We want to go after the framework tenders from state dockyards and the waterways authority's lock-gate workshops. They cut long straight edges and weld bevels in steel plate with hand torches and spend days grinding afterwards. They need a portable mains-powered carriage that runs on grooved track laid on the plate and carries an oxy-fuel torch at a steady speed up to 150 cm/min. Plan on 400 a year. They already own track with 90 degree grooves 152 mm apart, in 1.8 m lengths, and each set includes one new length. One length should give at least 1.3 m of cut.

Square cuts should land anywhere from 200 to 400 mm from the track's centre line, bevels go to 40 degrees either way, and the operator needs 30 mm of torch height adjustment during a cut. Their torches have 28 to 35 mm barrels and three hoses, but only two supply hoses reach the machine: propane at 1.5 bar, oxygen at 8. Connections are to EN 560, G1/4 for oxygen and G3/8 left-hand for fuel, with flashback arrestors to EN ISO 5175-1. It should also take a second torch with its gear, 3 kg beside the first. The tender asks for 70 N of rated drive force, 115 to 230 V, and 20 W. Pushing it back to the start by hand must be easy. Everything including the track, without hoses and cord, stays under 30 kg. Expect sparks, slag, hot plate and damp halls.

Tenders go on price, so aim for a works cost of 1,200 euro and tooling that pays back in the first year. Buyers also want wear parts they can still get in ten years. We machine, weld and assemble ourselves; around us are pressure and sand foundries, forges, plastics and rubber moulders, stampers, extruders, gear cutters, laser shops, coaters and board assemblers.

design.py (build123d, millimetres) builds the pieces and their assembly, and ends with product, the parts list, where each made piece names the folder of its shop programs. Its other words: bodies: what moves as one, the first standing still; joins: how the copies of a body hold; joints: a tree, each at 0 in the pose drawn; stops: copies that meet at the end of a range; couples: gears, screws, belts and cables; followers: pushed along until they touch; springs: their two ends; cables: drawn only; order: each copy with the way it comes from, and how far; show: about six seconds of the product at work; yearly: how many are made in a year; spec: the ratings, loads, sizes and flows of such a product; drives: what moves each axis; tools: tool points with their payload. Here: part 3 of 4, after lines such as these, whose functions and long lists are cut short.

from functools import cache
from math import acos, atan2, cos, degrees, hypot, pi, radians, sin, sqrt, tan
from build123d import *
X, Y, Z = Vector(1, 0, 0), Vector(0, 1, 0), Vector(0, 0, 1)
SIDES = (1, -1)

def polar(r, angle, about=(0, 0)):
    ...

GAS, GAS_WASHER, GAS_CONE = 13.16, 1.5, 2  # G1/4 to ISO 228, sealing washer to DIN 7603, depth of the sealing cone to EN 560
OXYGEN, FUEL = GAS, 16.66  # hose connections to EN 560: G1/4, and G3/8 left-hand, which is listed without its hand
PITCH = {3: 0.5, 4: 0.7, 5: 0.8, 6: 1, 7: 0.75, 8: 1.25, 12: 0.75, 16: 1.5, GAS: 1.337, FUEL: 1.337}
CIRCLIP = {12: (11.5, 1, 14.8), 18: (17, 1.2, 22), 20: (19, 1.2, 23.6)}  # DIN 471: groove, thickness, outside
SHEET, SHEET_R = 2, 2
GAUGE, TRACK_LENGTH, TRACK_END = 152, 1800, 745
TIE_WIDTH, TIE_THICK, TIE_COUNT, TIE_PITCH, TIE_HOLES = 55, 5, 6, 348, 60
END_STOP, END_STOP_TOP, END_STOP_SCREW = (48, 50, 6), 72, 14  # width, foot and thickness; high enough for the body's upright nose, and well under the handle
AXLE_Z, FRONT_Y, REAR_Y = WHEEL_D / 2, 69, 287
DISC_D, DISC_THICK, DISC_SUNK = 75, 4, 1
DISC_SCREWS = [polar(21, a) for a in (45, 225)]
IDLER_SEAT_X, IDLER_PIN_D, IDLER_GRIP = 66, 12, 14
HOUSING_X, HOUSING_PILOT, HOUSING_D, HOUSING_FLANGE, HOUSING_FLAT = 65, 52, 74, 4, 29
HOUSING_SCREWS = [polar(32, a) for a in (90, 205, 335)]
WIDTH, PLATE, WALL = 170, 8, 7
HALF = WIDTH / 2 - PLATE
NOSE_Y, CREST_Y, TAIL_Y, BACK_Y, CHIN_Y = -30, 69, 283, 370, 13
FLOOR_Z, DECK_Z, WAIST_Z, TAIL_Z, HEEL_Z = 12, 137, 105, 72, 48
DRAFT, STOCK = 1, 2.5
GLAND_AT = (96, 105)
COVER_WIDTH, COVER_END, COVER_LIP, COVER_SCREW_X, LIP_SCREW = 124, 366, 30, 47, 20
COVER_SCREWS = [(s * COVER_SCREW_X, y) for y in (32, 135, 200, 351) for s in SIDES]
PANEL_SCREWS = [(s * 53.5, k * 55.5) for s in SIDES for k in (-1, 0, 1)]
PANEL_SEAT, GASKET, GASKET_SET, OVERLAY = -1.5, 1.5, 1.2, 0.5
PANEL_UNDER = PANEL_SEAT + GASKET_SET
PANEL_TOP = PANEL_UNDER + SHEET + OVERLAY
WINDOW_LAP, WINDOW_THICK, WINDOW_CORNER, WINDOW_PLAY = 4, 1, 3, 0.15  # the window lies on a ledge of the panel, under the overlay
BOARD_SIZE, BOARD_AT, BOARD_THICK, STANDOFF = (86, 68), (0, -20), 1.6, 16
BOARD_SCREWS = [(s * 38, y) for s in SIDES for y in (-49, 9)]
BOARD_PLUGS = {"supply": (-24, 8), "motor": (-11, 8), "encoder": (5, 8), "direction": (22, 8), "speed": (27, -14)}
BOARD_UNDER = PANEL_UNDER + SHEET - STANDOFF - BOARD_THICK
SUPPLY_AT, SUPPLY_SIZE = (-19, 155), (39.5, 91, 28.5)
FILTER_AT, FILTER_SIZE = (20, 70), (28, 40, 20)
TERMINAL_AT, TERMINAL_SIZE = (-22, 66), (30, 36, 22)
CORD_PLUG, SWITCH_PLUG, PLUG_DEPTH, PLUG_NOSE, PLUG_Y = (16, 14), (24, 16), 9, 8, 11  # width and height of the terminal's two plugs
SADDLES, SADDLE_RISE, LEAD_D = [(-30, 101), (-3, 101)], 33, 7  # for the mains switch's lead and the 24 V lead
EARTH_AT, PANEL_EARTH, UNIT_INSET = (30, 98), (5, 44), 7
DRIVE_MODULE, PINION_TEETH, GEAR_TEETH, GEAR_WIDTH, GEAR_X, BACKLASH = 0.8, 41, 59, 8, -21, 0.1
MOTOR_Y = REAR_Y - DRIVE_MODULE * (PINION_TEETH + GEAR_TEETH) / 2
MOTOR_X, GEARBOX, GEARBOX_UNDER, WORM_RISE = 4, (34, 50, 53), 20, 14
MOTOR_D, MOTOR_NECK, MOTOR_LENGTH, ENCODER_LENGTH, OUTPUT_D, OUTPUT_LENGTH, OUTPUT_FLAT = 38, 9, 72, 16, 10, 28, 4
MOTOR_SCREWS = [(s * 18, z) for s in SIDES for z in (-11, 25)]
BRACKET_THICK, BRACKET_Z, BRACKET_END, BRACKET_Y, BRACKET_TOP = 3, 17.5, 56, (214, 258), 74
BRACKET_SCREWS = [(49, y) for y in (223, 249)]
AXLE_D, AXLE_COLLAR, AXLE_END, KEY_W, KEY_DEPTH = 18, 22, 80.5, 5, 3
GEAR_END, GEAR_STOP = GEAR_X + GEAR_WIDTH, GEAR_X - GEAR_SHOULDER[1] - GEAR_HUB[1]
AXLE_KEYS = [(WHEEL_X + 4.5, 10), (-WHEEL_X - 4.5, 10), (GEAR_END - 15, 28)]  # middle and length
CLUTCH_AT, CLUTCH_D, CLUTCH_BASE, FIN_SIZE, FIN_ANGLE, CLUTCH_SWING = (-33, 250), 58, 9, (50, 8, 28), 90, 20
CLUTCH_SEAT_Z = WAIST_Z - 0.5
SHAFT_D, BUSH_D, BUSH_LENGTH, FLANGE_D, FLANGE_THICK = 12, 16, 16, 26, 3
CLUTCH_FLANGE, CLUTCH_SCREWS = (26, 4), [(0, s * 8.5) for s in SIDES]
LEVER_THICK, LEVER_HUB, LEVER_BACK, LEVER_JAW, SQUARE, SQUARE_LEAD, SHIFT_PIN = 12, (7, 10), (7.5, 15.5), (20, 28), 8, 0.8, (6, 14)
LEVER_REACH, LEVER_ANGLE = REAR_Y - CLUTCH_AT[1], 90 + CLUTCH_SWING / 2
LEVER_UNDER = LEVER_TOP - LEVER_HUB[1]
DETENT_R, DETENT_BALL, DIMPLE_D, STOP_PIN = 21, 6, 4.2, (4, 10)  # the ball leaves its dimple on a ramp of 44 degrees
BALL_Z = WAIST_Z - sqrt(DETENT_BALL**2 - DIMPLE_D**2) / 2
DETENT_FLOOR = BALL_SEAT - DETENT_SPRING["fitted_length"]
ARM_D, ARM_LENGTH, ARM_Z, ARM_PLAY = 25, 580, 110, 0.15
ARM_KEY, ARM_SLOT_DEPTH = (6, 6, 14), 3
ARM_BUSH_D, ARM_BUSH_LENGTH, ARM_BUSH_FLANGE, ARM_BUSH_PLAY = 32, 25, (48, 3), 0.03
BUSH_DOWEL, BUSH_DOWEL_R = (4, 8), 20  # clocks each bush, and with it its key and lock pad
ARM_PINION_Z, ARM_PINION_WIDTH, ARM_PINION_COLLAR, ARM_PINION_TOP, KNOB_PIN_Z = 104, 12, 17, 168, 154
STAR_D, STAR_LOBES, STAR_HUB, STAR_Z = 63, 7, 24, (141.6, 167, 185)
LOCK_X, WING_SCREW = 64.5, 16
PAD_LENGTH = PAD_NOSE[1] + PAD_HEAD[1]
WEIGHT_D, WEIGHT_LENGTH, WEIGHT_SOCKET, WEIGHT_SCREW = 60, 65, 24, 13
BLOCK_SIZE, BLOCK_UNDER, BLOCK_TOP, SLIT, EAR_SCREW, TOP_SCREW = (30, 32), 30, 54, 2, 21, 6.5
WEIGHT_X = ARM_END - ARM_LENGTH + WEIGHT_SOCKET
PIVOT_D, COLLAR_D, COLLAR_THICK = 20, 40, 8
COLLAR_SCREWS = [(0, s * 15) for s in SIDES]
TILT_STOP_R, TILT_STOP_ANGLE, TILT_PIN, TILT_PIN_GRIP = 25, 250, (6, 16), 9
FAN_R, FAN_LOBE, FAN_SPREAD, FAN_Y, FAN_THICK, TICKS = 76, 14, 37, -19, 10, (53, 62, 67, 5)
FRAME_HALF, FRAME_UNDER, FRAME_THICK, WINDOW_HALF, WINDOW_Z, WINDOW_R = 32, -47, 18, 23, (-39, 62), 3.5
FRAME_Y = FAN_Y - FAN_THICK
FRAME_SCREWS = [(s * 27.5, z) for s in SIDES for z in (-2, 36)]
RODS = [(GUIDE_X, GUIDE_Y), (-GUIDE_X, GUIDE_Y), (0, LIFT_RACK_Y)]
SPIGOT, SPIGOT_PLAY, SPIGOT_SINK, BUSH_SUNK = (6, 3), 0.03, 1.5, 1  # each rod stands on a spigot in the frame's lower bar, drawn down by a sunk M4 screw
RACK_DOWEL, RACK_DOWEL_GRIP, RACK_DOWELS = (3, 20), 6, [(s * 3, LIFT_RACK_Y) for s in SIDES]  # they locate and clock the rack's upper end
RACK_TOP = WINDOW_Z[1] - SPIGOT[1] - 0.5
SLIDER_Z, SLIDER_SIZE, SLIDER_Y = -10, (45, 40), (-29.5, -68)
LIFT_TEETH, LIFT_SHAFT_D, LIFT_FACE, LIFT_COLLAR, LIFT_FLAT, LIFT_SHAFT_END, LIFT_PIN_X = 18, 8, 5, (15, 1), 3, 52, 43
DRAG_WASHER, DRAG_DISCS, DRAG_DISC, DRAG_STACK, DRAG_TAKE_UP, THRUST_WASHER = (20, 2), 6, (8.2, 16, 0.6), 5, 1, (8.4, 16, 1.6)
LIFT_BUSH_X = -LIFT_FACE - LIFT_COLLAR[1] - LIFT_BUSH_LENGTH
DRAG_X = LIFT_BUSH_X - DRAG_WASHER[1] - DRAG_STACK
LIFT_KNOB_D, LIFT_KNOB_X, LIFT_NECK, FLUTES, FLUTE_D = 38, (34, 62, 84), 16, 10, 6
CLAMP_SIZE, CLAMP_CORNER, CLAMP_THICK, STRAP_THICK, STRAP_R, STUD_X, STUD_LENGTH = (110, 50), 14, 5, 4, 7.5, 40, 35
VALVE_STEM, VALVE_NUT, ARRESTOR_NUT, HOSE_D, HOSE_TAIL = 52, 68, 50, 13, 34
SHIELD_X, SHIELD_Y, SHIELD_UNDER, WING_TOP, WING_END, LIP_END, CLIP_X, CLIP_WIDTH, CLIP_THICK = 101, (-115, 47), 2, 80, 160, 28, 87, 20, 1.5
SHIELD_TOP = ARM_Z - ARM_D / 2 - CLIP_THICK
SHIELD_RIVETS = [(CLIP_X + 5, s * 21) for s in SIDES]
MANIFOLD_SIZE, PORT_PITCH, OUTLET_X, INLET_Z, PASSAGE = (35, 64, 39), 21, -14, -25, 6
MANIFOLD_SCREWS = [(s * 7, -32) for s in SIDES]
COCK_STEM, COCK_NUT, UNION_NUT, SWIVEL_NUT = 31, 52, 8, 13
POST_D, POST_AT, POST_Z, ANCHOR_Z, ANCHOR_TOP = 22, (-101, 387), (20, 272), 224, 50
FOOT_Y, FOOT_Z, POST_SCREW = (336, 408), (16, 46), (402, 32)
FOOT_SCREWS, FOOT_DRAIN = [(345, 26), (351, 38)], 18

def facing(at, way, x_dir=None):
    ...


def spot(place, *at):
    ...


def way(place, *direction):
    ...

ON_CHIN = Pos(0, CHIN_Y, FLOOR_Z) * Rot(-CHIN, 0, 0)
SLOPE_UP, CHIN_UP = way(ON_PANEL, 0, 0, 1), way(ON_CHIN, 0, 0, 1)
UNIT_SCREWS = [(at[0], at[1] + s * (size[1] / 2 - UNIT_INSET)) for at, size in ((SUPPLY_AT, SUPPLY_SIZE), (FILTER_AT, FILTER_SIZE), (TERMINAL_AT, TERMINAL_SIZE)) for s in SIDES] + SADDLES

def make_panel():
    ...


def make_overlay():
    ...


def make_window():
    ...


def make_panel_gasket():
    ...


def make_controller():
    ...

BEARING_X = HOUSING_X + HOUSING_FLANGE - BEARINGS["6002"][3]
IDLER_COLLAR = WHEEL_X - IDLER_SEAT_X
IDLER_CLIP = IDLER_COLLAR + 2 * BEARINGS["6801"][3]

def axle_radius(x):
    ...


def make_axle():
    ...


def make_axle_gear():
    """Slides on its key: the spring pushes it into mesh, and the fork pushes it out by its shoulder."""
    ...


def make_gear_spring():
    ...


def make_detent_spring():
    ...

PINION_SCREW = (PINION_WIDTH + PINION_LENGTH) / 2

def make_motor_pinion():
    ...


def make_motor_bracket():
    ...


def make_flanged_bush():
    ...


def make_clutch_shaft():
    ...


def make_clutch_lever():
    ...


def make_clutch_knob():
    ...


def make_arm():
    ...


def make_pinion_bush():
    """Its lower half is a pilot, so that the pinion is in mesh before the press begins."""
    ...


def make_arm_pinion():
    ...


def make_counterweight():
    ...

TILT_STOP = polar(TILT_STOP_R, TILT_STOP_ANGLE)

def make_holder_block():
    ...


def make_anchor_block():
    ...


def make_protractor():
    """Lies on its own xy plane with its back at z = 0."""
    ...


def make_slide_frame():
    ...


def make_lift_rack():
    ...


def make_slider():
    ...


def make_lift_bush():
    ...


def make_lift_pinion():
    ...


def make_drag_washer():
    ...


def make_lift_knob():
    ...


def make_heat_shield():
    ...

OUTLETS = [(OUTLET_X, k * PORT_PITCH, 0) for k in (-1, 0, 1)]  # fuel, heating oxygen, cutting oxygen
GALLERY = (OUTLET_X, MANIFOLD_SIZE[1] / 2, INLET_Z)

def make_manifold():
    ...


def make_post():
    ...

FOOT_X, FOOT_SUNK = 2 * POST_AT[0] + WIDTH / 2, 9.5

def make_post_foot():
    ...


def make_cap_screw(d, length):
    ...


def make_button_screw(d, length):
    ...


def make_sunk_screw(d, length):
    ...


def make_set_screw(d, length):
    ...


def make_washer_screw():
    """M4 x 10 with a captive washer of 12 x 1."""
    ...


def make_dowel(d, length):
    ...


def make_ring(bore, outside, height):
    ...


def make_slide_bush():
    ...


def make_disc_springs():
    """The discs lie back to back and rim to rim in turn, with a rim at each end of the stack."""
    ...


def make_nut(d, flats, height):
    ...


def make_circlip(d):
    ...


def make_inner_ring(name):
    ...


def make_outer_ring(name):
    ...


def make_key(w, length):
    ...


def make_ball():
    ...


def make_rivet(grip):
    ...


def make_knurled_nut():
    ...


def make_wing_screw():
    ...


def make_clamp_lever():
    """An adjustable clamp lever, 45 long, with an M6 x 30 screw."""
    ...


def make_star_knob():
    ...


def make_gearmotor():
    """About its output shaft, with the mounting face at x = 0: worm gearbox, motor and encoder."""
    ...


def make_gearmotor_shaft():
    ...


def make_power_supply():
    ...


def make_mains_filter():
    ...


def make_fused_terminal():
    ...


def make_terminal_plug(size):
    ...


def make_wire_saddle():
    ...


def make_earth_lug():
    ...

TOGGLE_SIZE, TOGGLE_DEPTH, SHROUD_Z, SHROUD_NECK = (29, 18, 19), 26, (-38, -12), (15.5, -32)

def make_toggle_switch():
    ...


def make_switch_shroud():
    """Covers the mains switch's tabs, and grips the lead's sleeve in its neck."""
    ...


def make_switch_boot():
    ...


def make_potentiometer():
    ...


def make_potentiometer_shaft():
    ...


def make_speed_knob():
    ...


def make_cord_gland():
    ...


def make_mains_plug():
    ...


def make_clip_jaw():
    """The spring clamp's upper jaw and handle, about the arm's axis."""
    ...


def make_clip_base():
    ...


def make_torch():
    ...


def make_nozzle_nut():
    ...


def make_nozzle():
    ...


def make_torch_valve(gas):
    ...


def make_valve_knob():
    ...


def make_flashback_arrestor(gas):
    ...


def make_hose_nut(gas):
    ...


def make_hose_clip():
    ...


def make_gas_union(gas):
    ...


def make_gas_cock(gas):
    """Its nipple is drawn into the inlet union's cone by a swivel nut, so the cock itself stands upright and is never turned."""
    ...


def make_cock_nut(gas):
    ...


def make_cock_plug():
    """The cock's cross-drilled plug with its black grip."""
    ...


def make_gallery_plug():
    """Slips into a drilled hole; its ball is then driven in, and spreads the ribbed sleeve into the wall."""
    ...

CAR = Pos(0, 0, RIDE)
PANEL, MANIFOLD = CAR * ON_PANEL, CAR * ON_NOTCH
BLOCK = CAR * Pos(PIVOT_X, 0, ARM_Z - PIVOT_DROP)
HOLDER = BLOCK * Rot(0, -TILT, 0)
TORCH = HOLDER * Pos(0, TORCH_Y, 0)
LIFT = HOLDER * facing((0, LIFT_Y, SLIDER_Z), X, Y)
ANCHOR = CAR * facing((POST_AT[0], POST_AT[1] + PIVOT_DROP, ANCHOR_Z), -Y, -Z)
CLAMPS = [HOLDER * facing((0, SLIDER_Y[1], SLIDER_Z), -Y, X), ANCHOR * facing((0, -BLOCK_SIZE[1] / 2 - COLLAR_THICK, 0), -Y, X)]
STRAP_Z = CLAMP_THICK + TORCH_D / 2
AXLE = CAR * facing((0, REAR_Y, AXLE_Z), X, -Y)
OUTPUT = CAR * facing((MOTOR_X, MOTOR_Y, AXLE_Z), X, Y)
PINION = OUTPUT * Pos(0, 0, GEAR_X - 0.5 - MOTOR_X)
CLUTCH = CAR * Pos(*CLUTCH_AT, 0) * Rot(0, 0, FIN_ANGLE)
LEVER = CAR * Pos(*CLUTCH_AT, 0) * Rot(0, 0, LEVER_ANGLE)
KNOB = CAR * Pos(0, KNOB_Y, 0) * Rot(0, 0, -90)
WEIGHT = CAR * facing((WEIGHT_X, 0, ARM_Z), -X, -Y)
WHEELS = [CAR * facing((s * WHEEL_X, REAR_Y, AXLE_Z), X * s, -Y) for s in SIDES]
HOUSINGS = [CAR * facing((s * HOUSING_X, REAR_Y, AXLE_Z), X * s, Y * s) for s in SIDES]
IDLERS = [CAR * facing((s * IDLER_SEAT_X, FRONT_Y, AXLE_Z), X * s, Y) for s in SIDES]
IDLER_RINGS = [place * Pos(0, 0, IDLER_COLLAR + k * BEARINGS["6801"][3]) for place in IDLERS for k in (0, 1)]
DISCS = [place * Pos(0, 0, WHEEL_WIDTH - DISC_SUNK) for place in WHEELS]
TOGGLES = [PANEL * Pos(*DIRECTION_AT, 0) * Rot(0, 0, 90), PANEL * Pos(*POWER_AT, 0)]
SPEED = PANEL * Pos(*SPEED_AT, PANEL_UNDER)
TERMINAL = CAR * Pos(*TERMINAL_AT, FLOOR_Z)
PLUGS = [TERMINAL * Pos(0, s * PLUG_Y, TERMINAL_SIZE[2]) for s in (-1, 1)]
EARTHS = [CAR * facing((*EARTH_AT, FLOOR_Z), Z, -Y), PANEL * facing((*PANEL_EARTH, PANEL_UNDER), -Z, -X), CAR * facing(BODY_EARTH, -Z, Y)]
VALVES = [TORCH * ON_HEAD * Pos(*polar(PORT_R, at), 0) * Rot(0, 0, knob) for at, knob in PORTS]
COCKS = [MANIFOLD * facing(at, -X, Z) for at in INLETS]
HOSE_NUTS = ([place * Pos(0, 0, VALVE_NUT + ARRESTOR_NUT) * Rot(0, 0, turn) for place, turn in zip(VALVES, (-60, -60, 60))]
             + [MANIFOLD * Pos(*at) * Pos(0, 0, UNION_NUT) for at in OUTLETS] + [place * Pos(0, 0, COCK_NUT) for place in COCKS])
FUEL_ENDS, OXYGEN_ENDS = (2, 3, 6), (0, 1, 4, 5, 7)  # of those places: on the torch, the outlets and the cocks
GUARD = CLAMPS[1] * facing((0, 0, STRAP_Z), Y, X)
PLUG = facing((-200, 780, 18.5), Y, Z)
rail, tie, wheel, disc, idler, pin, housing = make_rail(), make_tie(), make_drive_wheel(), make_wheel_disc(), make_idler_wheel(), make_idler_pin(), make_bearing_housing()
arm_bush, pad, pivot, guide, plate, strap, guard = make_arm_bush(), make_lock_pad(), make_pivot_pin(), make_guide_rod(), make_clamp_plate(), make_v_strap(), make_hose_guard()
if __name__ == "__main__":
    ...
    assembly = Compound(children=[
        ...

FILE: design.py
        *[CAR * place * make_button_screw(4, 8) for place in [facing((*at, FLOOR_Z - SHEET), -Z) for at in COVER_SCREWS]
          + [ON_CHIN * facing((s * COVER_SCREW_X, -LIP_SCREW, -SHEET), -Z) for s in SIDES]],  # Cover screw
        CAR * Pos(*SUPPLY_AT, FLOOR_Z) * make_power_supply(),  # Power supply-1
        CAR * Pos(*FILTER_AT, FLOOR_Z) * make_mains_filter(),  # Mains filter-1
        TERMINAL * make_fused_terminal(),  # Fused terminal-1
        PLUGS[0] * make_terminal_plug(CORD_PLUG),  # Cord plug-1
        PLUGS[1] * make_terminal_plug(SWITCH_PLUG),  # Switch plug-1
        *[CAR * Pos(*at, FLOOR_Z) * make_wire_saddle() for at in SADDLES],  # Wire saddle
        *[CAR * facing((*at, FLOOR_Z - SHEET), -Z) * make_button_screw(3, 6) for at in UNIT_SCREWS],  # Unit screw
        *[place * Pos(0, 0, -SHEET) * make_dowel(4, 12) for place in EARTHS[:2]],  # Earth stud
        *[place * make_earth_lug() for place in EARTHS],  # Earth lug
        *[place * Pos(0, 0, 0.8) * make_nut(4, 7, 3.2) for place in EARTHS[:2]],  # Earth nut
        EARTHS[2] * Pos(0, 0, 0.8) * make_button_screw(4, 8),  # Earth screw-1
        CAR * facing((-WIDTH / 2, *GLAND_AT), -X) * make_cord_gland(),  # Cord gland-1
        PLUG * make_mains_plug(),  # Mains plug-1
        PANEL * Pos(0, 0, PANEL_SEAT) * make_panel_gasket(),  # Panel gasket-1
        PANEL * Pos(0, 0, PANEL_UNDER) * make_panel(),  # Panel-1
        PANEL * Pos(0, 0, PANEL_UNDER + SHEET) * make_overlay(),  # Overlay-1
        PANEL * Pos(0, 0, PANEL_UNDER + SHEET - WINDOW_THICK) * make_window(),  # Window-1
        *[PANEL * Pos(*at, PANEL_TOP) * make_button_screw(3, 8) for at in PANEL_SCREWS],  # Panel screw
        *[PANEL * facing((*at, PANEL_UNDER + SHEET), -Z) * make_ring(3, 4.2, STANDOFF) for at in BOARD_SCREWS],  # Standoff
        PANEL * Pos(0, 0, BOARD_UNDER) * make_controller(),  # Controller-1
        *[PANEL * facing((*at, BOARD_UNDER), -Z) * make_button_screw(3, 6) for at in BOARD_SCREWS],  # Board screw
        TOGGLES[0] * Pos(0, 0, PANEL_UNDER) * make_toggle_switch(),  # Direction switch-1
        TOGGLES[1] * Pos(0, 0, PANEL_UNDER) * make_toggle_switch(),  # Power switch-1
        TOGGLES[1] * Pos(0, 0, PANEL_UNDER) * make_switch_shroud(),  # Switch shroud-1
        *[place * Pos(0, 0, PANEL_TOP) * make_switch_boot() for place in TOGGLES],  # Switch boot
        SPEED * make_potentiometer(),  # Potentiometer-1
        SPEED * make_potentiometer_shaft(),  # Potentiometer shaft-1
        SPEED * Pos(0, 0, SHEET + OVERLAY) * make_nut(7, 10, 2),  # Potentiometer nut-1
        SPEED * make_speed_knob(),  # Speed knob-1
        *[place * pin for place in IDLERS],  # Idler pin
        *[place * Pos(0, 0, IDLER_COLLAR) * idler for place in IDLERS],  # Idler wheel
        *[place * make_inner_ring("6801") for place in IDLER_RINGS],  # Idler inner ring
        *[place * make_outer_ring("6801") for place in IDLER_RINGS],  # Idler outer ring
        *[place * Pos(0, 0, IDLER_CLIP) * make_circlip(IDLER_PIN_D) for place in IDLERS],  # Idler circlip
        *[place * housing for place in HOUSINGS],  # Bearing housing
        *[place * Pos(*at, HOUSING_FLANGE) * make_sunk_screw(4, 10) for place in HOUSINGS for at in HOUSING_SCREWS],  # Housing screw
        *[place * Pos(0, 0, BEARING_X - HOUSING_X) * make_inner_ring("6002") for place in HOUSINGS],  # Axle inner ring
        *[place * Pos(0, 0, BEARING_X - HOUSING_X) * make_outer_ring("6002") for place in HOUSINGS],  # Axle outer ring
        AXLE * make_axle(),  # Axle-1
        *[AXLE * facing((axle_radius(x) - KEY_DEPTH, 0, x), X, Z) * make_key(KEY_W, length) for x, length in AXLE_KEYS[:2]],  # Wheel key
        *[AXLE * facing((axle_radius(x) - KEY_DEPTH, 0, x), X, Z) * make_key(KEY_W, length) for x, length in AXLE_KEYS[2:]],  # Gear key
        AXLE * Pos(0, 0, GEAR_STOP - CIRCLIP[AXLE_D][1]) * make_circlip(AXLE_D),  # Axle circlip-1
        AXLE * Pos(0, 0, GEAR_X) * make_axle_gear(),  # Axle gear-1
        AXLE * Pos(0, 0, GEAR_END) * make_gear_spring(),  # Gear spring-1
        *[place * wheel for place in WHEELS],  # Drive wheel
        *[place * disc for place in DISCS],  # Wheel disc
        *[place * Pos(0, 0, DISC_THICK) * make_sunk_screw(6, 16) for place in DISCS],  # Axle screw
        *[place * Pos(*at, DISC_THICK) * make_sunk_screw(4, 12) for place in DISCS for at in DISC_SCREWS],  # Disc screw
        CAR * make_motor_bracket(),  # Motor bracket-1
        CAR * Pos(MOTOR_X, MOTOR_Y, AXLE_Z) * make_gearmotor(),  # Gearmotor-1
        OUTPUT * make_gearmotor_shaft(),  # Gearmotor shaft-1
        *[CAR * facing((MOTOR_X - BRACKET_THICK, MOTOR_Y + y, AXLE_Z + z), -X) * make_sunk_screw(4, 10) for y, z in MOTOR_SCREWS],  # Motor screw
        *[CAR * facing((*at, BRACKET_Z - BRACKET_THICK), -Z) * make_button_screw(4, 10) for at in BRACKET_SCREWS],  # Bracket screw
        PINION * make_motor_pinion(),  # Motor pinion-1
        PINION * facing((0, -OUTPUT_FLAT - 6, PINION_SCREW), -Y) * make_set_screw(4, 6),  # Pinion set screw-1
        CAR * Pos(*CLUTCH_AT, CLUTCH_SEAT_Z - FLANGE_THICK) * make_flanged_bush(),  # Flanged bush-1
        CLUTCH * Pos(0, 0, CLUTCH_SEAT_Z) * make_clutch_shaft(),  # Clutch shaft-1
        CLUTCH * Pos(0, 0, WAIST_Z) * make_clutch_knob(),  # Clutch knob-1
        *[CLUTCH * Pos(*at, WAIST_Z + CLUTCH_BASE - 3) * make_cap_screw(3, 6) for at in CLUTCH_SCREWS],  # Knob screw
        LEVER * make_clutch_lever(),  # Clutch lever-1
        *[LEVER * facing((LEVER_REACH, 0, AXLE_Z + s * LEVER_JAW[1]), -Z * s) * make_dowel(*SHIFT_PIN) for s in SIDES],  # Shift pin
        LEVER * facing((0, 0, LEVER_UNDER), -Z) * make_washer_screw(),  # Lever screw-1
        CAR * Pos(*polar(DETENT_R, 180, CLUTCH_AT), DETENT_FLOOR) * make_detent_spring(),  # Detent spring-1
        CAR * Pos(*polar(DETENT_R, 180, CLUTCH_AT), BALL_Z) * make_ball(),  # Detent ball-1
        CAR * Pos(*polar(DETENT_R, 0, CLUTCH_AT), WAIST_Z + 3 - STOP_PIN[1]) * make_dowel(*STOP_PIN),  # Stop pin-1
        *[CAR * facing((s * HALF, 0, ARM_Z), X * s, Y * s) * arm_bush for s in SIDES],  # Arm bush
        *[CAR * facing((s * (HALF + ARM_BUSH_FLANGE[1]), 0, ARM_Z + BUSH_DOWEL_R), -X * s) * make_dowel(*BUSH_DOWEL) for s in SIDES],  # Bush dowel
        *[CAR * Pos(s * LOCK_X, 0, ARM_Z - sqrt((ARM_BUSH_D - 0.1)**2 - ARM_KEY[0]**2) / 2) * make_key(ARM_KEY[0], ARM_KEY[2]) for s in SIDES],  # Arm key
        *[CAR * Pos(s * LOCK_X, 0, ARM_Z + ARM_D / 2) * pad for s in SIDES],  # Lock pad
        *[CAR * Pos(s * LOCK_X, 0, ARM_Z + ARM_D / 2 + PAD_LENGTH + WING_SCREW) * Rot(0, 0, 90 - s * 15) * make_wing_screw() for s in SIDES],  # Wing screw
        KNOB * Pos(0, 0, DECK_Z) * make_pinion_bush(),  # Pinion bush-1
        KNOB * Pos(0, 0, DECK_Z + FLANGE_THICK) * make_circlip(SHAFT_D),  # Pinion circlip-1
        KNOB * Pos(0, 0, ARM_PINION_Z) * make_arm_pinion(),  # Arm pinion-1
        KNOB * make_star_knob(),  # Star knob-1
        KNOB * facing((-STAR_HUB / 2, 0, KNOB_PIN_Z), X) * make_dowel(4, STAR_HUB),  # Star knob pin-1
        CAR * facing((0, 0, ARM_Z), X, Y) * make_arm(),  # Arm-1
        WEIGHT * make_counterweight(),  # Counterweight-1
        WEIGHT * facing((0, ARM_D / 2 + 16, WEIGHT_SCREW), Y) * make_set_screw(8, 16),  # Weight screw-1
        BLOCK * make_holder_block(),  # Holder block-1
        BLOCK * facing((TILT_STOP[0], TILT_PIN_GRIP - BLOCK_SIZE[1] / 2, TILT_STOP[1]), -Y) * make_dowel(*TILT_PIN),  # Tilt stop pin-1
        BLOCK * facing((0, BLOCK_SIZE[1] / 2, BLOCK_TOP - TOP_SCREW), Y, (1, 0, -0.4)) * make_clamp_lever(),  # Clamp lever-1
        BLOCK * facing((BLOCK_SIZE[0] / 2, 0, -EAR_SCREW), X, (0, 1, 0.2)) * make_clamp_lever(),  # Clamp lever-2
        ANCHOR * facing((0, BLOCK_SIZE[1] / 2, ANCHOR_TOP - TOP_SCREW), Y, (-0.3, 0, -1)) * make_clamp_lever(),  # Clamp lever-3
        ANCHOR * facing((-BLOCK_SIZE[0] / 2, 0, -EAR_SCREW), -X, Y) * make_clamp_lever(),  # Clamp lever-4
        *[place * facing((0, -BLOCK_SIZE[1] / 2, 0), Y, X) * pivot for place in (HOLDER, ANCHOR)],  # Pivot pin
        *[place * facing((0, BLOCK_SIZE[1] / 2 + 0.1, 0), Y, X) * make_circlip(PIVOT_D) for place in (HOLDER, ANCHOR)],  # Pivot circlip
        HOLDER * facing((0, FAN_Y, 0), -Y, X) * make_protractor(),  # Protractor-1

        *[HOLDER * facing((x, FRAME_Y, z), -Y) * make_sunk_screw(4, 12) for x, z in COLLAR_SCREWS],  # Collar screw
        HOLDER * make_slide_frame(),  # Slide frame-1
        *[HOLDER * facing((x, FAN_Y, z), Y) * make_sunk_screw(3, 16) for x, z in FRAME_SCREWS],  # Frame screw
        *[HOLDER * Pos(*at, 0) * guide for at in RODS[:2]],  # Guide rod
        HOLDER * Pos(*RODS[2], 0) * Rot(0, 0, -90) * make_lift_rack(),  # Lift rack-1
        *[HOLDER * Pos(*at, RACK_TOP - RACK_DOWEL_GRIP) * make_dowel(*RACK_DOWEL) for at in RACK_DOWELS],  # Rack dowel
        *[HOLDER * facing((*at, FRAME_UNDER), -Z) * make_sunk_screw(4, 12) for at in RODS],  # Lower rod screw
        HOLDER * Pos(0, 0, SLIDER_Z) * make_slider(),  # Slider-1
        *[place * make_slide_bush() for place in [HOLDER * facing((*at, SLIDER_Z + s * (SLIDER_SIZE[1] / 2 - BUSH_SUNK)), -Z * s) for at in RODS[:2] for s in SIDES]
          + [LIFT * facing((0, 0, SLIDER_SIZE[0] / 2), -Z)]],  # Slide bush
        LIFT * Pos(0, 0, LIFT_BUSH_X) * make_lift_bush(),  # Lift bush-1
        LIFT * make_lift_pinion(),  # Lift pinion-1
        LIFT * Pos(0, 0, LIFT_BUSH_X - DRAG_WASHER[1]) * make_drag_washer(),  # Drag washer-1
        LIFT * Pos(0, 0, DRAG_X) * make_disc_springs(),  # Disc spring-1
        LIFT * facing((0, 0, DRAG_X), -Z) * make_ring(*THRUST_WASHER),  # Thrust washer-1
        LIFT * facing((0, 0, DRAG_X - THRUST_WASHER[2]), -Z) * make_washer_screw(),  # Drag screw-1
        LIFT * make_lift_knob(),  # Lift knob-1
        LIFT * facing((0, -LIFT_NECK / 2, LIFT_PIN_X), Y) * make_dowel(3, LIFT_NECK),  # Lift knob pin-1
        *[place * plate for place in CLAMPS],  # Clamp plate
        *[place * Pos(*at, CLAMP_THICK) * make_sunk_screw(4, 12) for place in CLAMPS for at in COLLAR_SCREWS],  # Clamp screw
        *[place * facing((s * STUD_X, 0, 0), -Z) * make_sunk_screw(5, STUD_LENGTH) for place in CLAMPS for s in SIDES],  # Stud
        *[place * Pos(s * STUD_X, 0, CLAMP_THICK) * make_nut(5, 8, 2.5) for place in CLAMPS for s in SIDES],  # Stud nut
        *[place * Pos(0, 0, STRAP_Z) * strap for place in CLAMPS],  # V strap
        *[place * Pos(s * STUD_X, 0, STRAP_Z + STRAP_THICK) * make_knurled_nut() for place in CLAMPS for s in SIDES],  # Knurled nut
        TORCH * make_torch(),  # Torch-1
        TORCH * make_nozzle_nut(),  # Nozzle nut-1
        TORCH * make_nozzle(),  # Nozzle-1
        *[place * make_torch_valve(OXYGEN) for place in VALVES[:2]],  # Oxygen valve
        VALVES[2] * make_torch_valve(FUEL),  # Fuel valve-1
        *[place * facing((0, 0, VALVE_STEM), X) * make_valve_knob() for place in VALVES[:2]],  # Oxygen knob
        VALVES[2] * facing((0, 0, VALVE_STEM), X) * make_valve_knob(),  # Fuel knob-1
        *[place * Pos(0, 0, VALVE_NUT) * make_flashback_arrestor(OXYGEN) for place in VALVES[:2]],  # Oxygen arrestor
        VALVES[2] * Pos(0, 0, VALVE_NUT) * make_flashback_arrestor(FUEL),  # Fuel arrestor-1
        *[HOSE_NUTS[k] * make_hose_nut(OXYGEN) for k in OXYGEN_ENDS],  # Oxygen hose nut
        *[HOSE_NUTS[k] * make_hose_nut(FUEL) for k in FUEL_ENDS],  # Fuel hose nut
        *[place * make_hose_clip() for place in HOSE_NUTS],  # Hose clip
        MANIFOLD * make_manifold(),  # Manifold-1
        *[MANIFOLD * facing((5 - MANIFOLD_SIZE[0], *at), -X) * make_cap_screw(5, 40) for at in MANIFOLD_SCREWS],  # Manifold screw
        MANIFOLD * facing(GALLERY, Y) * make_gallery_plug(),  # Gallery plug-1
        *[place * make_ring(GAS + 0.1, 17, GAS_WASHER) for place in [MANIFOLD * Pos(*at) for at in OUTLETS] + COCKS],  # Sealing washer
        *[place * make_gas_union(FUEL) for place in (MANIFOLD * Pos(*OUTLETS[0]), COCKS[0])],  # Fuel union
        *[place * make_gas_union(OXYGEN) for place in [MANIFOLD * Pos(*at) for at in OUTLETS[1:]] + COCKS[1:]],  # Oxygen union
        COCKS[0] * Pos(0, 0, UNION_NUT) * make_cock_nut(FUEL),  # Fuel cock nut-1
        COCKS[1] * Pos(0, 0, UNION_NUT) * make_cock_nut(OXYGEN),  # Oxygen cock nut-1
        COCKS[0] * make_gas_cock(FUEL),  # Fuel cock-1
        COCKS[1] * make_gas_cock(OXYGEN),  # Oxygen cock-1
        COCKS[0] * facing((0, 0, COCK_STEM), X, Z) * make_cock_plug(),  # Fuel cock plug-1
        COCKS[1] * facing((0, 0, COCK_STEM), X, Z) * make_cock_plug(),  # Oxygen cock plug-1
        CAR * make_heat_shield(),  # Heat shield-1
        CAR * Pos(CLIP_X, 0, ARM_Z) * make_clip_jaw(),  # Clip jaw-1
        CAR * Pos(CLIP_X, 0, ARM_Z) * make_clip_base(),  # Clip base-1
        *[CAR * Pos(*at, SHIELD_TOP + CLIP_THICK) * make_rivet(SHEET + CLIP_THICK) for at in SHIELD_RIVETS],  # Shield rivet
        CAR * make_post_foot(),  # Post foot-1
        *[CAR * facing((FOOT_X + FOOT_SUNK, *at), -X) * make_cap_screw(6, 30) for at in FOOT_SCREWS],  # Foot screw
        CAR * Pos(*POST_AT, 0) * make_post(),  # Post-1
        CAR * facing((FOOT_X, *POST_SCREW), -X) * make_cap_screw(5, 30),  # Post screw-1
        ANCHOR * make_anchor_block(),  # Anchor block-1
        *[GUARD * Rot(0, 0, turn) * guard for turn in (0, 180)],  # Hose guard
    ])


# ---- The product
BLACK, RED, ZINC, DARK, RUBBER = "#26282c paint", "#b3242b anodised", "zinc steel", "blackened steel", "black rubber"
ALLOY, MILD, STRONG, TURNED = "aluminium 6061-T6", "mild steel S235", "structural steel S355", "free-cutting steel 11SMnPb30"
SHAFTING, GUIDING, BRONZE = "steel C45", "hardened shaft steel", "phosphor bronze"
MADE = {
    "Rail": (MILD, ZINC), "Tie": (MILD, ZINC), "Track stop": (MILD, ZINC), "Body": ("aluminium A356", BLACK), "Torch side plate": (MILD, BLACK), "Cord side plate": (MILD, BLACK),
    "Handle": (TURNED, BLACK), "Bottom cover": (MILD, BLACK), "Panel gasket": ("rubber NBR", RUBBER), "Panel": ("aluminium 5052-H32", "aluminium"),
    "Overlay": ("PET", "black plastic"), "Window": ("PC V0", "clear"), "Controller": ("FR4", "green"),
    "Idler pin": (SHAFTING, DARK), "Idler wheel": (SHAFTING, DARK), "Bearing housing": (ALLOY, "aluminium"), "Axle": (SHAFTING, DARK), "Axle gear": (SHAFTING, DARK),
    "Pinion bush": (BRONZE, "bronze"), "Drag washer": (MILD, DARK), "Gear spring": ("spring steel", "steel"), "Drive wheel": (SHAFTING, DARK), "Wheel disc": (TURNED, DARK),
    "Motor bracket": (MILD, ZINC), "Motor pinion": (SHAFTING, DARK), "Flanged bush": (BRONZE, "bronze"), "Clutch shaft": (TURNED, DARK), "Clutch knob": (ALLOY, RED),
    "Clutch lever": (MILD, ZINC), "Detent spring": ("spring steel", "steel"), "Arm bush": (BRONZE, "bronze"), "Lock pad": ("brass C360", "brass"), "Arm pinion": (SHAFTING, DARK),
    "Arm": (ALLOY, RED), "Counterweight": (TURNED, BLACK), "Holder block": (ALLOY, RED), "Pivot pin": (TURNED, DARK), "Protractor": (ALLOY, RED), "Slide frame": (ALLOY, RED),
    "Guide rod": (GUIDING, "chrome"), "Lift rack": (SHAFTING, DARK), "Slider": (ALLOY, RED), "Lift bush": (BRONZE, "bronze"), "Lift pinion": (SHAFTING, DARK),
    "Lift knob": (ALLOY, RED), "Clamp plate": (STRONG, DARK), "V strap": (STRONG, DARK), "Manifold": ("brass C360", "brass"), "Heat shield": (MILD, DARK),
    "Post foot": (ALLOY, RED), "Post": (TURNED, "#b3242b paint"), "Anchor block": (ALLOY, RED), "Hose guard": ("rubber CR", RUBBER), "Rating plate": ("aluminium 5052-H32", "#26282c anodised")}
# Lithium grease EP2 with MoS2 goes on all gears and racks, the axle gear's bore, key and shoulder, the detent, the bronze bushes, the arm's keys and the height's brake;
# none goes on the wheels' treads or on any gas part.
# The bearings are sealed (2RS) and set with retaining compound; every screw on a turning part, the bracket and the holder gets threadlocker;
# earth lugs lie on bare metal over a toothed washer: none of these is listed
STANDARD = {
    "Stop screw": "ISO10642 M4x10", "Plate dowel": "ISO2338 4x10", "Plate screw": "ISO4762 M4x12", "Handle screw": "ISO10642 M6x20", "Cover screw": "ISO7380 M4x8", "Unit screw": "ISO7380 M3x6",
    "Earth stud": "STUD M4x12", "Earth nut": "ISO4032 M4", "Earth screw": "ISO7380 M4x8", "Panel screw": "ISO7380 M3x8", "Standoff": "STANDOFF M3x16", "Board screw": "ISO7380 M3x6",
    "Idler inner ring": "BEARING 6801", "Idler outer ring": "BEARING 6801", "Axle inner ring": "BEARING 6002", "Axle outer ring": "BEARING 6002",
    "Housing screw": "ISO10642 M4x10", "Bush dowel": "ISO2338 4x8", "Axle screw": "ISO10642 M6x16", "Disc screw": "ISO10642 M4x12", "Motor screw": "ISO10642 M4x10",
    "Bracket screw": "ISO7380 M4x10", "Pinion set screw": "ISO4026 M4x6", "Knob screw": "ISO4762 M3x6", "Shift pin": "ISO2338 6x14", "Thrust washer": "ISO7089 M8",
    "Detent ball": "BALL 6", "Stop pin": "ISO2338 4x10", "Star knob pin": "ISO2338 4x24", "Weight screw": "ISO4026 M8x16", "Tilt stop pin": "ISO2338 6x16",
    "Collar screw": "ISO10642 M4x12", "Frame screw": "ISO10642 M3x16", "Rack dowel": "ISO2338 3x20", "Lower rod screw": "ISO10642 M4x12",
    "Lift knob pin": "ISO2338 3x16", "Clamp screw": "ISO10642 M4x12", "Stud": "ISO10642 M5x35", "Stud nut": "ISO4035 M5", "Knurled nut": "DIN466 M5",
    "Manifold screw": "ISO4762 M5x40", "Shield rivet": "RIVET 3x3.5", "Foot screw": "ISO4762 M6x30", "Post screw": "ISO4762 M5x30"}
BLACKENED = ["Plate screw", "Handle screw", "Cover screw", "Unit screw", "Axle screw", "Disc screw", "Knob screw", "Weight screw", "Clamp screw", "Knurled nut", "Stud nut", "Foot screw"]


def thread(male, d, start, end, at=(0, 0)):
    return {"male": male, "d": d, "pitch": PITCH[d], "from": [*at, start], "to": [*at, end]}


def bought(name, material, finish, grams=None, *threads, **more):
    return {"bought": name, "material": material, "finish": finish, **({"grams": grams} if grams else {}), **({"threads": list(threads)} if threads else {}), **more}


def unit_threads(size):
    return [thread(False, 3, 0, 6, (0, s * (size[1] / 2 - UNIT_INSET))) for s in SIDES]


GEARMOTOR = "geared DC motor 24 V 15 W with self-locking 350:1 worm gearbox and two-channel Hall encoder"
CUTTING_TORCH = "three-hose machine cutting torch for propane, 32 mm barrel, with valves and nozzle"
SPRING_CLAMP, POTENTIOMETER = "steel spring clamp 110 mm", "potentiometer 10k linear, 16 mm, knurled shaft"
MAINS_TERMINAL = "mains terminal block with fuse 250 V T1 A and two keyed, latching plugs with cable grips, 3 and 5 poles"
MAINS_SWITCH = "two-pole toggle switch on-off 250 V 10 A with insulating terminal shroud"


def gas_fittings(name, gas, size):
    cock = f"gas plug valve, swivel nut to hose connection, both {size} to EN 560, 40 bar"
    return {
        f"{name} valve": bought(CUTTING_TORCH, "brass", "brass", 110, thread(True, gas, VALVE_NUT - 4, VALVE_NUT + 10)),
        f"{name} arrestor": bought(f"flashback arrestor {size} to EN ISO 5175-1, for the largest nozzle's flow", "brass", "brass", 85, thread(False, gas, 0, 10), thread(True, gas, ARRESTOR_NUT - 3, ARRESTOR_NUT + 10)),
        f"{name} hose nut": bought(f"hose tail with union nut {size}", "brass", "brass", 30, thread(False, gas, 0, 10)),
        f"{name} union": bought(f"gas union G1/4 to hose connection {size}", "brass", "brass", 30, thread(True, GAS, 0, -9), thread(True, gas, 7, UNION_NUT + 10)),
        f"{name} cock": bought(cock, "brass", "brass", 85, thread(True, gas, COCK_NUT - 3, COCK_NUT + 10)),
        f"{name} cock nut": bought(cock, "brass", "brass", 15, thread(False, gas, 0, SWIVEL_NUT - 1.5)),
        f"{name} cock plug": bought(cock, "brass", "black plastic", 25)}


UNITS = {
    "Power supply": bought("encapsulated power supply 100-240 V to 24 V DC 30 W, screw terminals", "PBT-GF30 V0", "black plastic", 120, *unit_threads(SUPPLY_SIZE)),
    "Mains filter": bought("encapsulated mains suppression filter 250 V, class X2", "PBT-GF30 V0", "grey plastic", 40, *unit_threads(FILTER_SIZE)),
    "Fused terminal": bought(MAINS_TERMINAL, "PA6-GF30 V0", "grey plastic", 25, *unit_threads(TERMINAL_SIZE)),
    "Cord plug": bought(MAINS_TERMINAL, "PA6 V0", "white plastic", 4),
    "Switch plug": bought(MAINS_TERMINAL, "PA6 V0", "white plastic", 6),
    "Wire saddle": bought("screw-mount wire saddle for 7 mm, on a pillar with M3 insert", "PA6 V0", "white plastic", 2, thread(False, 3, 0, 6)),
    "Earth lug": bought("earth ring terminal M4", "copper", "tin"),
    "Cord gland": bought("cable gland M16x1.5 with spiral bend guard and cord grip", "PA6", "black plastic", 14, thread(True, 16, 0, -PLATE)),
    "Mains plug": bought("earthed mains plug CEE 7/7 250 V 16 A", "PVC", "black plastic", 45),
    "Direction switch": bought("toggle switch on-off-on 30 V DC 5 A", "bakelite", "black plastic", 25, thread(True, 12, 0, 8)),
    "Power switch": bought(MAINS_SWITCH, "bakelite", "black plastic", 25, thread(True, 12, 0, 8)),
    "Switch shroud": bought(MAINS_SWITCH, "PVC", "black plastic", 6),
    "Switch boot": bought("sealing boot nut M12x0.75 for toggle levers", "brass", "dark grey plastic", 6, thread(False, 12, 0, 6)),
    "Potentiometer": bought(POTENTIOMETER, "steel", ZINC, 7, thread(True, 7, 0, 6.5)),
    "Potentiometer shaft": bought(POTENTIOMETER, "brass", "aluminium", 3),
    "Potentiometer nut": bought("panel nut M7x0.75", "steel", ZINC, 1, thread(False, 7, 0, 2)),
    "Speed knob": bought("push-on control knob 24 mm", "ABS", "black plastic", 7),
    "Idler circlip": bought("circlip DIN 471 12x1", "spring steel", DARK, flexible=True),
    "Pinion circlip": bought("circlip DIN 471 12x1", "spring steel", DARK, flexible=True),
    "Axle circlip": bought("circlip DIN 471 18x1.2", "spring steel", DARK, flexible=True),
    "Pivot circlip": bought("circlip DIN 471 20x1.2", "spring steel", DARK, flexible=True),
    "Wheel key": bought("parallel key DIN 6885 A 5x5x10", "steel", "steel"),
    "Gear key": bought("parallel key DIN 6885 A 5x5x28", "steel", "steel"),
    "Arm key": bought("parallel key DIN 6885 A 6x6x14", "steel", "steel"),
    "Disc spring": bought("six disc springs DIN 2093 B 16x8.2x0.6, pre-stacked in series", "spring steel", DARK, flexible=True),
    "Lever screw": bought("socket screw with captive washer ISO 10644 M4x10, washer 12x1", "steel", ZINC, None, thread(True, 4, 0, -9)),
    "Drag screw": bought("socket screw with captive washer and locking patch ISO 10644 M4x10, washer 12x1", "steel", DARK, None, thread(True, 4, 0, -9)),
    "Rating pin": bought("round-head grooved pin ISO 8746 2x5", "steel", DARK),
    "Slide bush": bought("wrapped bronze bush with PTFE lining ISO 3547 8x10x10", BRONZE, "bronze"),
    "Gearmotor": bought(GEARMOTOR, "zinc", "#8d9094 paint", 760, *[{"male": False, "d": 4, "pitch": PITCH[4], "from": [0, *at], "to": [8, *at]} for at in MOTOR_SCREWS]),
    "Gearmotor shaft": bought(GEARMOTOR, "steel", "steel", 35),
    "Wing screw": bought("wing screw DIN 316 M6x16", "steel", ZINC, 10, thread(True, 6, 0, -WING_SCREW)),
    "Star knob": bought("seven-lobed star knob 63 mm, steel bush 12 H7, cross-drilled for its pin", "bakelite", "black plastic", 75),
    "Clamp lever": bought("adjustable clamp lever 45 mm with screw M6x30", "zinc", "#3a3c40 paint", 40, thread(True, 6, 0, -30)),
    "Torch": bought(CUTTING_TORCH, "brass", "brass", 700),
    "Nozzle nut": bought(CUTTING_TORCH, "brass", "#6e5a3c paint", 70),
    "Nozzle": bought(CUTTING_TORCH, "copper", "copper", 14),
    "Oxygen knob": bought(CUTTING_TORCH, "aluminium", "#2456b0 paint", 15),
    "Fuel knob": bought(CUTTING_TORCH, "aluminium", "#c0302a paint", 15),
    **gas_fittings("Oxygen", OXYGEN, "G1/4"), **gas_fittings("Fuel", FUEL, "G3/8 left-hand"),
    "Hose clip": bought("worm-drive hose clip 10-16 x 9", "stainless steel 304", "stainless steel", 7),
    "Gallery plug": bought("ball expander sealing plug 6 x 6.5, degreased for oxygen", "stainless steel 304", "stainless steel"),
    "Sealing washer": bought("copper sealing washer DIN 7603 A 13x17x1.5", "copper", "copper"),
    "Clip jaw": bought(SPRING_CLAMP, "steel", "#c8372d plastic", 30),
    "Clip base": bought(SPRING_CLAMP, "steel", DARK, 40)}


def copies(name, count, first=1):
    return [f"{name}-{k}" for k in range(first, first + count)]


def ones(*names):
    return [f"{name}-1" for name in names]


def put(names, direction, travel=60):
    return {"put": [names] if isinstance(names, str) else names, "from": list(direction), "travel": travel}


def led(name, *moves):
    return {"put": [name], "path": [list(move) for move in moves]}


def group(name, first, *more):
    return {"group": name, "steps": [{"put": [first] if isinstance(first, str) else first}, *more]}


def joint(name, kind, on, moves, place, axis, **more):
    return {"name": name, "type": kind, "on": on, "moves": moves, "at": list(place.position), "axis": list(way(place, *axis)), **more}


def cable(d, finish, *points):
    """Points are (body, place, position) or (body, place, position, direction); the others take their direction from their neighbours."""
    at = [spot(p[1], *p[2]) for p in points]
    legs = [(b - a).normalized() for a, b in zip(at, at[1:])]
    ways = [way(p[1], *p[3]) if len(p) > 3 else legs[max(k - 1, 0)] + legs[min(k, len(legs) - 1)] for k, p in enumerate(points)]
    return {"d": d, "finish": finish, "through": [[p[0], list(a), list(w.normalized())] for p, a, w in zip(points, at, ways)]}


def car(*at):
    return ("carriage", CAR, at[:3], *([at[3:]] if len(at) > 3 else []))


ACROSS, ALONG = way(HOLDER, 1, 0, 0), way(HOLDER, 0, 0, 1)
TO_CLAMP = [way(place, 0, 0, 1) for place in CLAMPS]
TORCH_UNIT = ones("Torch", "Nozzle nut", "Nozzle", "Fuel valve", "Fuel knob") + copies("Oxygen valve", 2) + copies("Oxygen knob", 2)
NUT_COPIES = [name for _, name in sorted([*zip(FUEL_ENDS, copies("Fuel hose nut", 3)), *zip(OXYGEN_ENDS, copies("Oxygen hose nut", 5))])]
CLAMP_COPIES = [[f"Clamp plate-{k + 1}", f"V strap-{k + 1}", *[n for name in ("Clamp screw", "Stud", "Stud nut", "Knurled nut") for n in copies(name, 2, 2 * k + 1)]] for k in (0, 1)]
# Wing screws, clamp levers, knurled nuts, the hose anchor's two settings, the toggles, the torch's valves and the spring clamp's jaw are worked by hand;
# each is listed with the body that carries it, as it stands when set
BODIES = {
    "track": copies("Rail", 2) + copies("Tie", TIE_COUNT) + copies("Track stop", 2) + copies("Stop screw", 4),
    "carriage": ones("Body", "Torch side plate", "Cord side plate", "Handle", "Bottom cover", "Power supply", "Mains filter", "Fused terminal",
                     "Cord gland", "Panel gasket", "Panel", "Overlay", "Window", "Controller", "Direction switch", "Power switch", "Potentiometer", "Potentiometer nut", "Motor bracket",
                     "Gearmotor", "Detent spring", "Stop pin", "Earth screw", "Manifold", "Gallery plug", "Fuel cock", "Oxygen cock", "Fuel cock nut", "Oxygen cock nut",
                     "Post foot", "Post", "Post screw", "Anchor block", "Mains plug", "Cord plug", "Switch plug", "Switch shroud", "Flanged bush", "Pinion bush", "Rating plate")
    + [n for name, count in (("Plate dowel", 2), ("Plate screw", 10), ("Handle screw", 2), ("Cover screw", 10), ("Unit screw", 8), ("Panel screw", 6), ("Standoff", 4), ("Board screw", 4),
                             ("Earth stud", 2), ("Earth lug", 3), ("Earth nut", 2), ("Switch boot", 2), ("Idler pin", 2), ("Idler inner ring", 4), ("Idler circlip", 2), ("Bearing housing", 2), ("Housing screw", 6), ("Axle outer ring", 2),
                             ("Motor screw", 4), ("Bracket screw", 2), ("Bush dowel", 2), ("Arm bush", 2), ("Arm key", 2), ("Lock pad", 2), ("Wing screw", 2), ("Manifold screw", 2),
                             ("Fuel union", 2), ("Oxygen union", 3), ("Sealing washer", 5), ("Foot screw", 2), ("Hose guard", 2), ("Wire saddle", 2), ("Rating pin", 4)) for n in copies(name, count)]
    + copies("Clamp lever", 2, 3) + ["Pivot pin-2", "Pivot circlip-2"] + CLAMP_COPIES[1] + NUT_COPIES[3:] + copies("Hose clip", 5, 4),
    "axle": ones("Axle", "Gear key", "Gear spring", "Axle circlip") + copies("Disc screw", 4)
    + [n for name in ("Wheel key", "Axle inner ring", "Drive wheel", "Wheel disc", "Axle screw") for n in copies(name, 2)],
    "gear": ones("Axle gear"),
    "motor output": ones("Gearmotor shaft", "Motor pinion", "Pinion set screw"),
    "torch-side idler": ["Idler wheel-1", *copies("Idler outer ring", 2)],
    "cord-side idler": ["Idler wheel-2", *copies("Idler outer ring", 2, 3)],
    "clutch": ones("Clutch shaft", "Clutch knob", "Clutch lever", "Lever screw") + copies("Shift pin", 2) + copies("Knob screw", 2),
    "detent": ones("Detent ball"),
    "speed knob": ones("Potentiometer shaft", "Speed knob"),
    "fuel cock": ones("Fuel cock plug"),
    "oxygen cock": ones("Oxygen cock plug"),
    "arm knob": ones("Arm pinion", "Pinion circlip", "Star knob", "Star knob pin"),
    "arm": ones("Arm", "Counterweight", "Weight screw", "Holder block", "Tilt stop pin") + copies("Clamp lever", 2),
    "shield": ones("Heat shield", "Clip jaw", "Clip base") + copies("Shield rivet", 2),
    "holder": ones("Pivot pin", "Pivot circlip", "Protractor", "Slide frame", "Lift rack") + copies("Collar screw", 2) + copies("Frame screw", 4) + copies("Guide rod", 2)
    + copies("Rack dowel", 2) + copies("Lower rod screw", 3),
    "torch": ones("Slider", "Lift bush", "Fuel arrestor") + copies("Oxygen arrestor", 2) + copies("Slide bush", 5) + CLAMP_COPIES[0] + TORCH_UNIT + NUT_COPIES[:3] + copies("Hose clip", 3),
    "lift knob": ones("Lift pinion", "Lift knob", "Lift knob pin", "Drag washer", "Disc spring", "Thrust washer", "Drag screw")}

JOINS = [
    *[[tie, rail, "weld"] for tie in copies("Tie", TIE_COUNT) for rail in copies("Rail", 2)],
    *[[name, "Body-1", "press"] for name in ones("Stop pin", "Flanged bush", "Pinion bush") + [n for piece in ("Plate dowel", "Bush dowel", "Idler pin") for n in copies(piece, 2)]],
    *[[name, "Panel-1", "press"] for name in copies("Standoff", 4)],  # these and the earth studs are self-clinching
    *[[name, "Cord side plate-1", "press"] for name in copies("Rating pin", 4)],
    *[[name, "Clutch lever-1", "press"] for name in copies("Shift pin", 2)],
    *[[name, "Slide frame-1", "press"] for name in copies("Rack dowel", 2)],
    *[[name, "Slider-1", "press"] for name in ["Lift bush-1", *copies("Slide bush", 5)]],
    *[[f"Arm key-{k}", f"Arm bush-{k}", "press"] for k in (1, 2)],
    *[[f"Idler outer ring-{k + 1}", f"Idler wheel-{k // 2 + 1}", "press"] for k in range(4)],
    *[[f"Axle outer ring-{k}", f"Bearing housing-{k}", "press"] for k in (1, 2)],
    *[[f"Axle inner ring-{k}", "Axle-1", "press"] for k in (1, 2)],
    *[[clip, nut, "clamp"] for clip, nut in zip(copies("Hose clip", 8), NUT_COPIES)],  # each clip grips through its hose, which is drawn up to the tail's end
    ["Earth stud-1", "Bottom cover-1", "press"], ["Earth stud-2", "Panel-1", "press"], ["Gallery plug-1", "Manifold-1", "press"], ["Tilt stop pin-1", "Holder block-1", "press"],
    ["Star knob pin-1", "Arm pinion-1", "press"], ["Lift knob pin-1", "Lift pinion-1", "press"], ["Speed knob-1", "Potentiometer shaft-1", "press"],
    ["Overlay-1", "Panel-1", "glue"], ["Window-1", "Panel-1", "glue"],
    ["Holder block-1", "Arm-1", "clamp"], ["Post foot-1", "Post-1", "clamp"], ["Anchor block-1", "Post-1", "clamp"], ["Anchor block-1", "Pivot pin-2", "clamp"]]

ORDER = [{"put": ["Body-1"]}, put("Flanged bush-1", Z), put("Stop pin-1", Z)]
for k, s in enumerate(SIDES):
    n, out = k + 1, X * s
    ORDER += [put([f"Plate dowel-{n}", f"Bush dowel-{n}"], out), put(f"Idler pin-{n}", out),
              group(f"arm bush {n}", f"Arm bush-{n}", put(f"Arm key-{n}", -Z), put(f"Lock pad-{n}", Z)), put(f"@arm bush {n}", out),
              group(f"idler {n}", f"Idler wheel-{n}", *[put([f"Idler inner ring-{2 * k + j}", f"Idler outer ring-{2 * k + j}"], -out) for j in (2, 1)]),
              put(f"@idler {n}", out), put(f"Idler circlip-{n}", out),
              group(f"housing {n}", f"Bearing housing-{n}", put([f"Axle inner ring-{n}", f"Axle outer ring-{n}"], out))]
ORDER += [put("Detent spring-1", Z), put("Detent ball-1", Z), put("Clutch shaft-1", Z), put("Clutch knob-1", Z), put(copies("Knob screw", 2), Z),
          group("lever", "Clutch lever-1", put("Shift pin-1", Z), put("Shift pin-2", -Z)), put("@lever", -Z, 100), put("Lever screw-1", -Z, 90),
          put("@housing 2", -X), put(copies("Housing screw", 3, 4), -X),
          group("axle", "Axle-1", put("Gear spring-1", -X, 120), put("Gear key-1", -Y), put("Axle gear-1", -X, 100), put("Axle circlip-1", -X)),
          put("@axle", X, 180), put("@housing 1", X), put(copies("Housing screw", 3), X)]
for k, s in enumerate(SIDES):
    n, out = k + 1, X * s
    ORDER += [put(f"Wheel key-{n}", -Y, 10), put(f"Drive wheel-{n}", out), put(f"Wheel disc-{n}", out), put(f"Axle screw-{n}", out), put(copies("Disc screw", 2, 2 * k + 1), out)]
ORDER += [
    group("motor", ones("Gearmotor", "Gearmotor shaft"), put("Motor bracket-1", -X), put(copies("Motor screw", 4), -X), put("Motor pinion-1", -X), put("Pinion set screw-1", -Z)),
    led("@motor", Y * -4, Z * -90), put(copies("Bracket screw", 2), -Z),
    group("cord side", "Cord side plate-1", put("Rating plate-1", -X), put(copies("Rating pin", 4), -X)),
    put("@cord side", -X), put(copies("Plate screw", 5, 6), -X), put("Handle-1", X, 170), put("Handle screw-2", -X),
    put("Torch side plate-1", X), put(copies("Plate screw", 5), X), put("Handle screw-1", X), put("Cord gland-1", -X),
    put("Arm-1", X, 400), group("arm pinion", "Arm pinion-1", put("Pinion bush-1", Z), put("Pinion circlip-1", Z)), put("@arm pinion", Z),
    put("Star knob-1", Z), put("Star knob pin-1", -Y), put(copies("Wing screw", 2), Z),
    group("panel", "Panel-1", put(copies("Standoff", 4) + ["Earth stud-2"], SLOPE_UP), put("Window-1", SLOPE_UP), put("Overlay-1", SLOPE_UP),
          put("Earth lug-2", -SLOPE_UP), put("Earth nut-2", -SLOPE_UP),
          put(ones("Potentiometer", "Potentiometer shaft"), -SLOPE_UP), put("Potentiometer nut-1", SLOPE_UP), put("Speed knob-1", SLOPE_UP),
          put("Direction switch-1", -SLOPE_UP), put(ones("Power switch", "Switch shroud"), -SLOPE_UP),
          put(copies("Switch boot", 2), SLOPE_UP), put("Controller-1", -SLOPE_UP), put(copies("Board screw", 4), -SLOPE_UP)),
    put("Panel gasket-1", SLOPE_UP), put("@panel", SLOPE_UP, 80), put(copies("Panel screw", 6), SLOPE_UP),
    group("cover", "Bottom cover-1", put("Earth stud-1", -Z), put("Earth lug-1", Z), put("Earth nut-1", Z), put(ones("Power supply", "Mains filter") + copies("Wire saddle", 2), Z),
          put(ones("Fused terminal", "Cord plug", "Switch plug"), Z), put(copies("Unit screw", 8), -Z)),  # the plugs go in with the cover 70 off its seat
    put("Earth lug-3", -Z), put("Earth screw-1", -Z), put("@cover", -Z), put(copies("Cover screw", 8), -Z), put(copies("Cover screw", 2, 9), -CHIN_UP),
    put("Counterweight-1", -X), put("Weight screw-1", Z),
    group("shield", "Heat shield-1", put(ones("Clip base", "Clip jaw"), Z), put(copies("Shield rivet", 2), Z)), put("@shield", X, 260),
    put("Holder block-1", X), put("Tilt stop pin-1", -Y), put("Clamp lever-1", Y), put("Clamp lever-2", X),
    group("slider", "Slider-1", put(["Slide bush-1", "Slide bush-3"], ALONG), put(["Slide bush-2", "Slide bush-4"], -ALONG), put("Slide bush-5", ACROSS), put("Lift rack-1", ALONG, 120),
          *[put(name, -ACROSS, 100) for name in ones("Lift pinion", "Lift bush", "Drag washer", "Disc spring", "Thrust washer", "Drag screw")], put("Lift knob-1", ACROSS), put("Lift knob pin-1", ALONG)),
    group("holder", "Protractor-1", put("Pivot pin-1", Y), put(copies("Collar screw", 2), -Y), put("Slide frame-1", -Y), put(copies("Frame screw", 4), Y),
          led("@slider", ALONG * (SPIGOT[1] + 0.25), Y * -60), put(copies("Guide rod", 2), ALONG, 130), put(copies("Rack dowel", 2), ALONG), put(copies("Lower rod screw", 3), -ALONG)),
    put("@holder", -Y), put("Pivot circlip-1", Y),
    put("Post foot-1", -X), put(copies("Foot screw", 2), -X), put("Post-1", Z), put("Post screw-1", -X), put("Anchor block-1", Z, 90), put("Clamp lever-3", X), put("Clamp lever-4", Z),
    put("Pivot pin-2", -X), put("Pivot circlip-2", X)]
for k, held in enumerate(([TORCH_UNIT], copies("Hose guard", 2))):
    out = TO_CLAMP[k]
    ORDER += [group(f"clamp {k + 1}", f"Clamp plate-{k + 1}", put(copies("Stud", 2, 2 * k + 1), -out), put(copies("Stud nut", 2, 2 * k + 1), out)),
              put(f"@clamp {k + 1}", out), put(copies("Clamp screw", 2, 2 * k + 1), out),
              *[put(names, out, 90) for names in held], put(f"V strap-{k + 1}", out), put(copies("Knurled nut", 2, 2 * k + 1), out)]
ORDER += [
    put(copies("Oxygen arrestor", 2) + ["Fuel arrestor-1"], way(VALVES[0], 0, 0, 1)),
    group("manifold", "Manifold-1", put("Gallery plug-1", way(MANIFOLD, 0, 1, 0)), put(copies("Sealing washer", 3), SLOPE_UP),
          put("Oxygen union-1", SLOPE_UP), put(["Fuel union-1", "Oxygen union-2"], SLOPE_UP), put(copies("Sealing washer", 2, 4), -X), put(["Fuel union-2", "Oxygen union-3"], -X)),
    put("@manifold", -X), put(copies("Manifold screw", 2), -X), *[put(ones(f"{gas} cock", f"{gas} cock plug", f"{gas} cock nut"), -X) for gas in ("Fuel", "Oxygen")],
    *[put(name, way(HOSE_NUTS[k], 0, 0, 1)) for k in (0, 1, 2, 4, 3, 5, 6, 7) for name in (NUT_COPIES[k], f"Hose clip-{k + 1}")],  # the middle outlet first, while the spanner has room
    group("track", "Rail-1", put(copies("Tie", TIE_COUNT), -X), put("Rail-2", -X), put(copies("Track stop", 2), Z), put(copies("Stop screw", 4), Z)), put("@track", -Z),  # in use the carriage is set on the track
    put("Mains plug-1", Z)]

RIDGE = HALF * tan(radians(DRAFT))  # the body's draft makes it longest on its centre plane, where it meets the track's stops
TRAVEL = [TRACK_END - TRACK_LENGTH + END_STOP[2] - NOSE_Y + RIDGE, TRACK_END - END_STOP[2] - BACK_Y - RIDGE]
SHIELD_RANGE = [WIDTH / 2 - CLIP_X, 116.5]
ARM_RANGE = [SHIELD_RANGE[0] - SHIELD_RANGE[1], -WIDTH / 2 - WEIGHT_X]
HEIGHT_RANGE = [WINDOW_Z[0] + SLIDER_SIZE[1] / 2 - SLIDER_Z, WINDOW_Z[1] - SLIDER_SIZE[1] / 2 - SLIDER_Z]

HOSES = ["#4a4f55 rubber hose", "#4d6478 rubber hose", "#8f3b34 rubber hose"]
SLEEVE_D, BUNDLE_D, WIRE_D, PAIR_D = 50, 30, 2, 5.5
# The torch's hoses bow to the rear and are 1 m long: the arm at full reach with the torch tilted away takes 935
ARCH = [("carriage", (-76, 165, 180)), ("carriage", (-113, 222, 234)), ("carriage", (-176, 318, 297)), ("carriage", (-216, 302, 375)), ("carriage", (-182, 201, 435)),
        ("arm", (-79, 44, 466)), ("arm", (10, -49, 454)), ("torch", (81, -83, 424)), ("torch", (128, -93, 393))]


def hose_end(k, into=1):
    return ("torch" if k < 3 else "carriage", HOSE_NUTS[k], (0, 0, HOSE_TAIL), Z * into)


def in_sleeve(points, shift):
    return [(body, CAR, Vector(at) + shift) for body, at in points]


def on_board(plug, shift=0.0, into=1):
    return ("carriage", PANEL, (BOARD_PLUGS[plug][0] + shift, BOARD_PLUGS[plug][1], BOARD_UNDER), Z * into)


def on_toggle(k, x, y, into=1):
    return ("carriage", TOGGLES[k], (x, y, PANEL_UNDER - TOGGLE_DEPTH), Z * into)


def on_supply(end, x, into):
    """A terminal at the supply's front (-1) or rear (1) end."""
    return car(SUPPLY_AT[0] + x, SUPPLY_AT[1] + end * (SUPPLY_SIZE[1] / 2 - 4), FLOOR_Z + SUPPLY_SIZE[2] - 6, 0, 0, -into)


def on_terminal(x, z):
    return ("carriage", TERMINAL, (x, TERMINAL_SIZE[1] / 2, z), Y)


def on_lug(k):
    return ("carriage", EARTHS[k], (0, -13, 2), Y)


def beside(points, x, z):
    """A wire's way in a sleeve that runs through these points."""
    return [(body, place, Vector(at) + Vector(x, 0, z), *ahead) for body, place, at, *ahead in points]


MAINS, DC, EARTH = (("brown plastic", -1), ("blue plastic", 1)), (("red plastic", -1), ("black plastic", 1)), "green-yellow plastic"
SADDLE_Z = FLOOR_Z + SADDLE_RISE
SWITCH_LEAD = [car(SADDLES[0][0], TERMINAL_AT[1] + PLUG_Y + PLUG_DEPTH / 2, SADDLE_Z, 0, 1, 0), car(*SADDLES[0], SADDLE_Z, 0, 1, 0), car(-36, 150, SADDLE_Z), car(-36, 192, SADDLE_Z),
               car(-29, 215, 60), car(-21, 198, 75), ("carriage", TOGGLES[1], (0, SHROUD_NECK[0], PANEL_UNDER + SHROUD_NECK[1]), -Y)]
DC_LEAD = [car(-7, 172, 50), car(-4, 135, SADDLE_Z + 1), car(*SADDLES[1], SADDLE_Z, 0, -1, 0), car(-3, 80, 54), car(-6, 76, 72), car(-12, 96, 83), car(-16, 120, 85)]
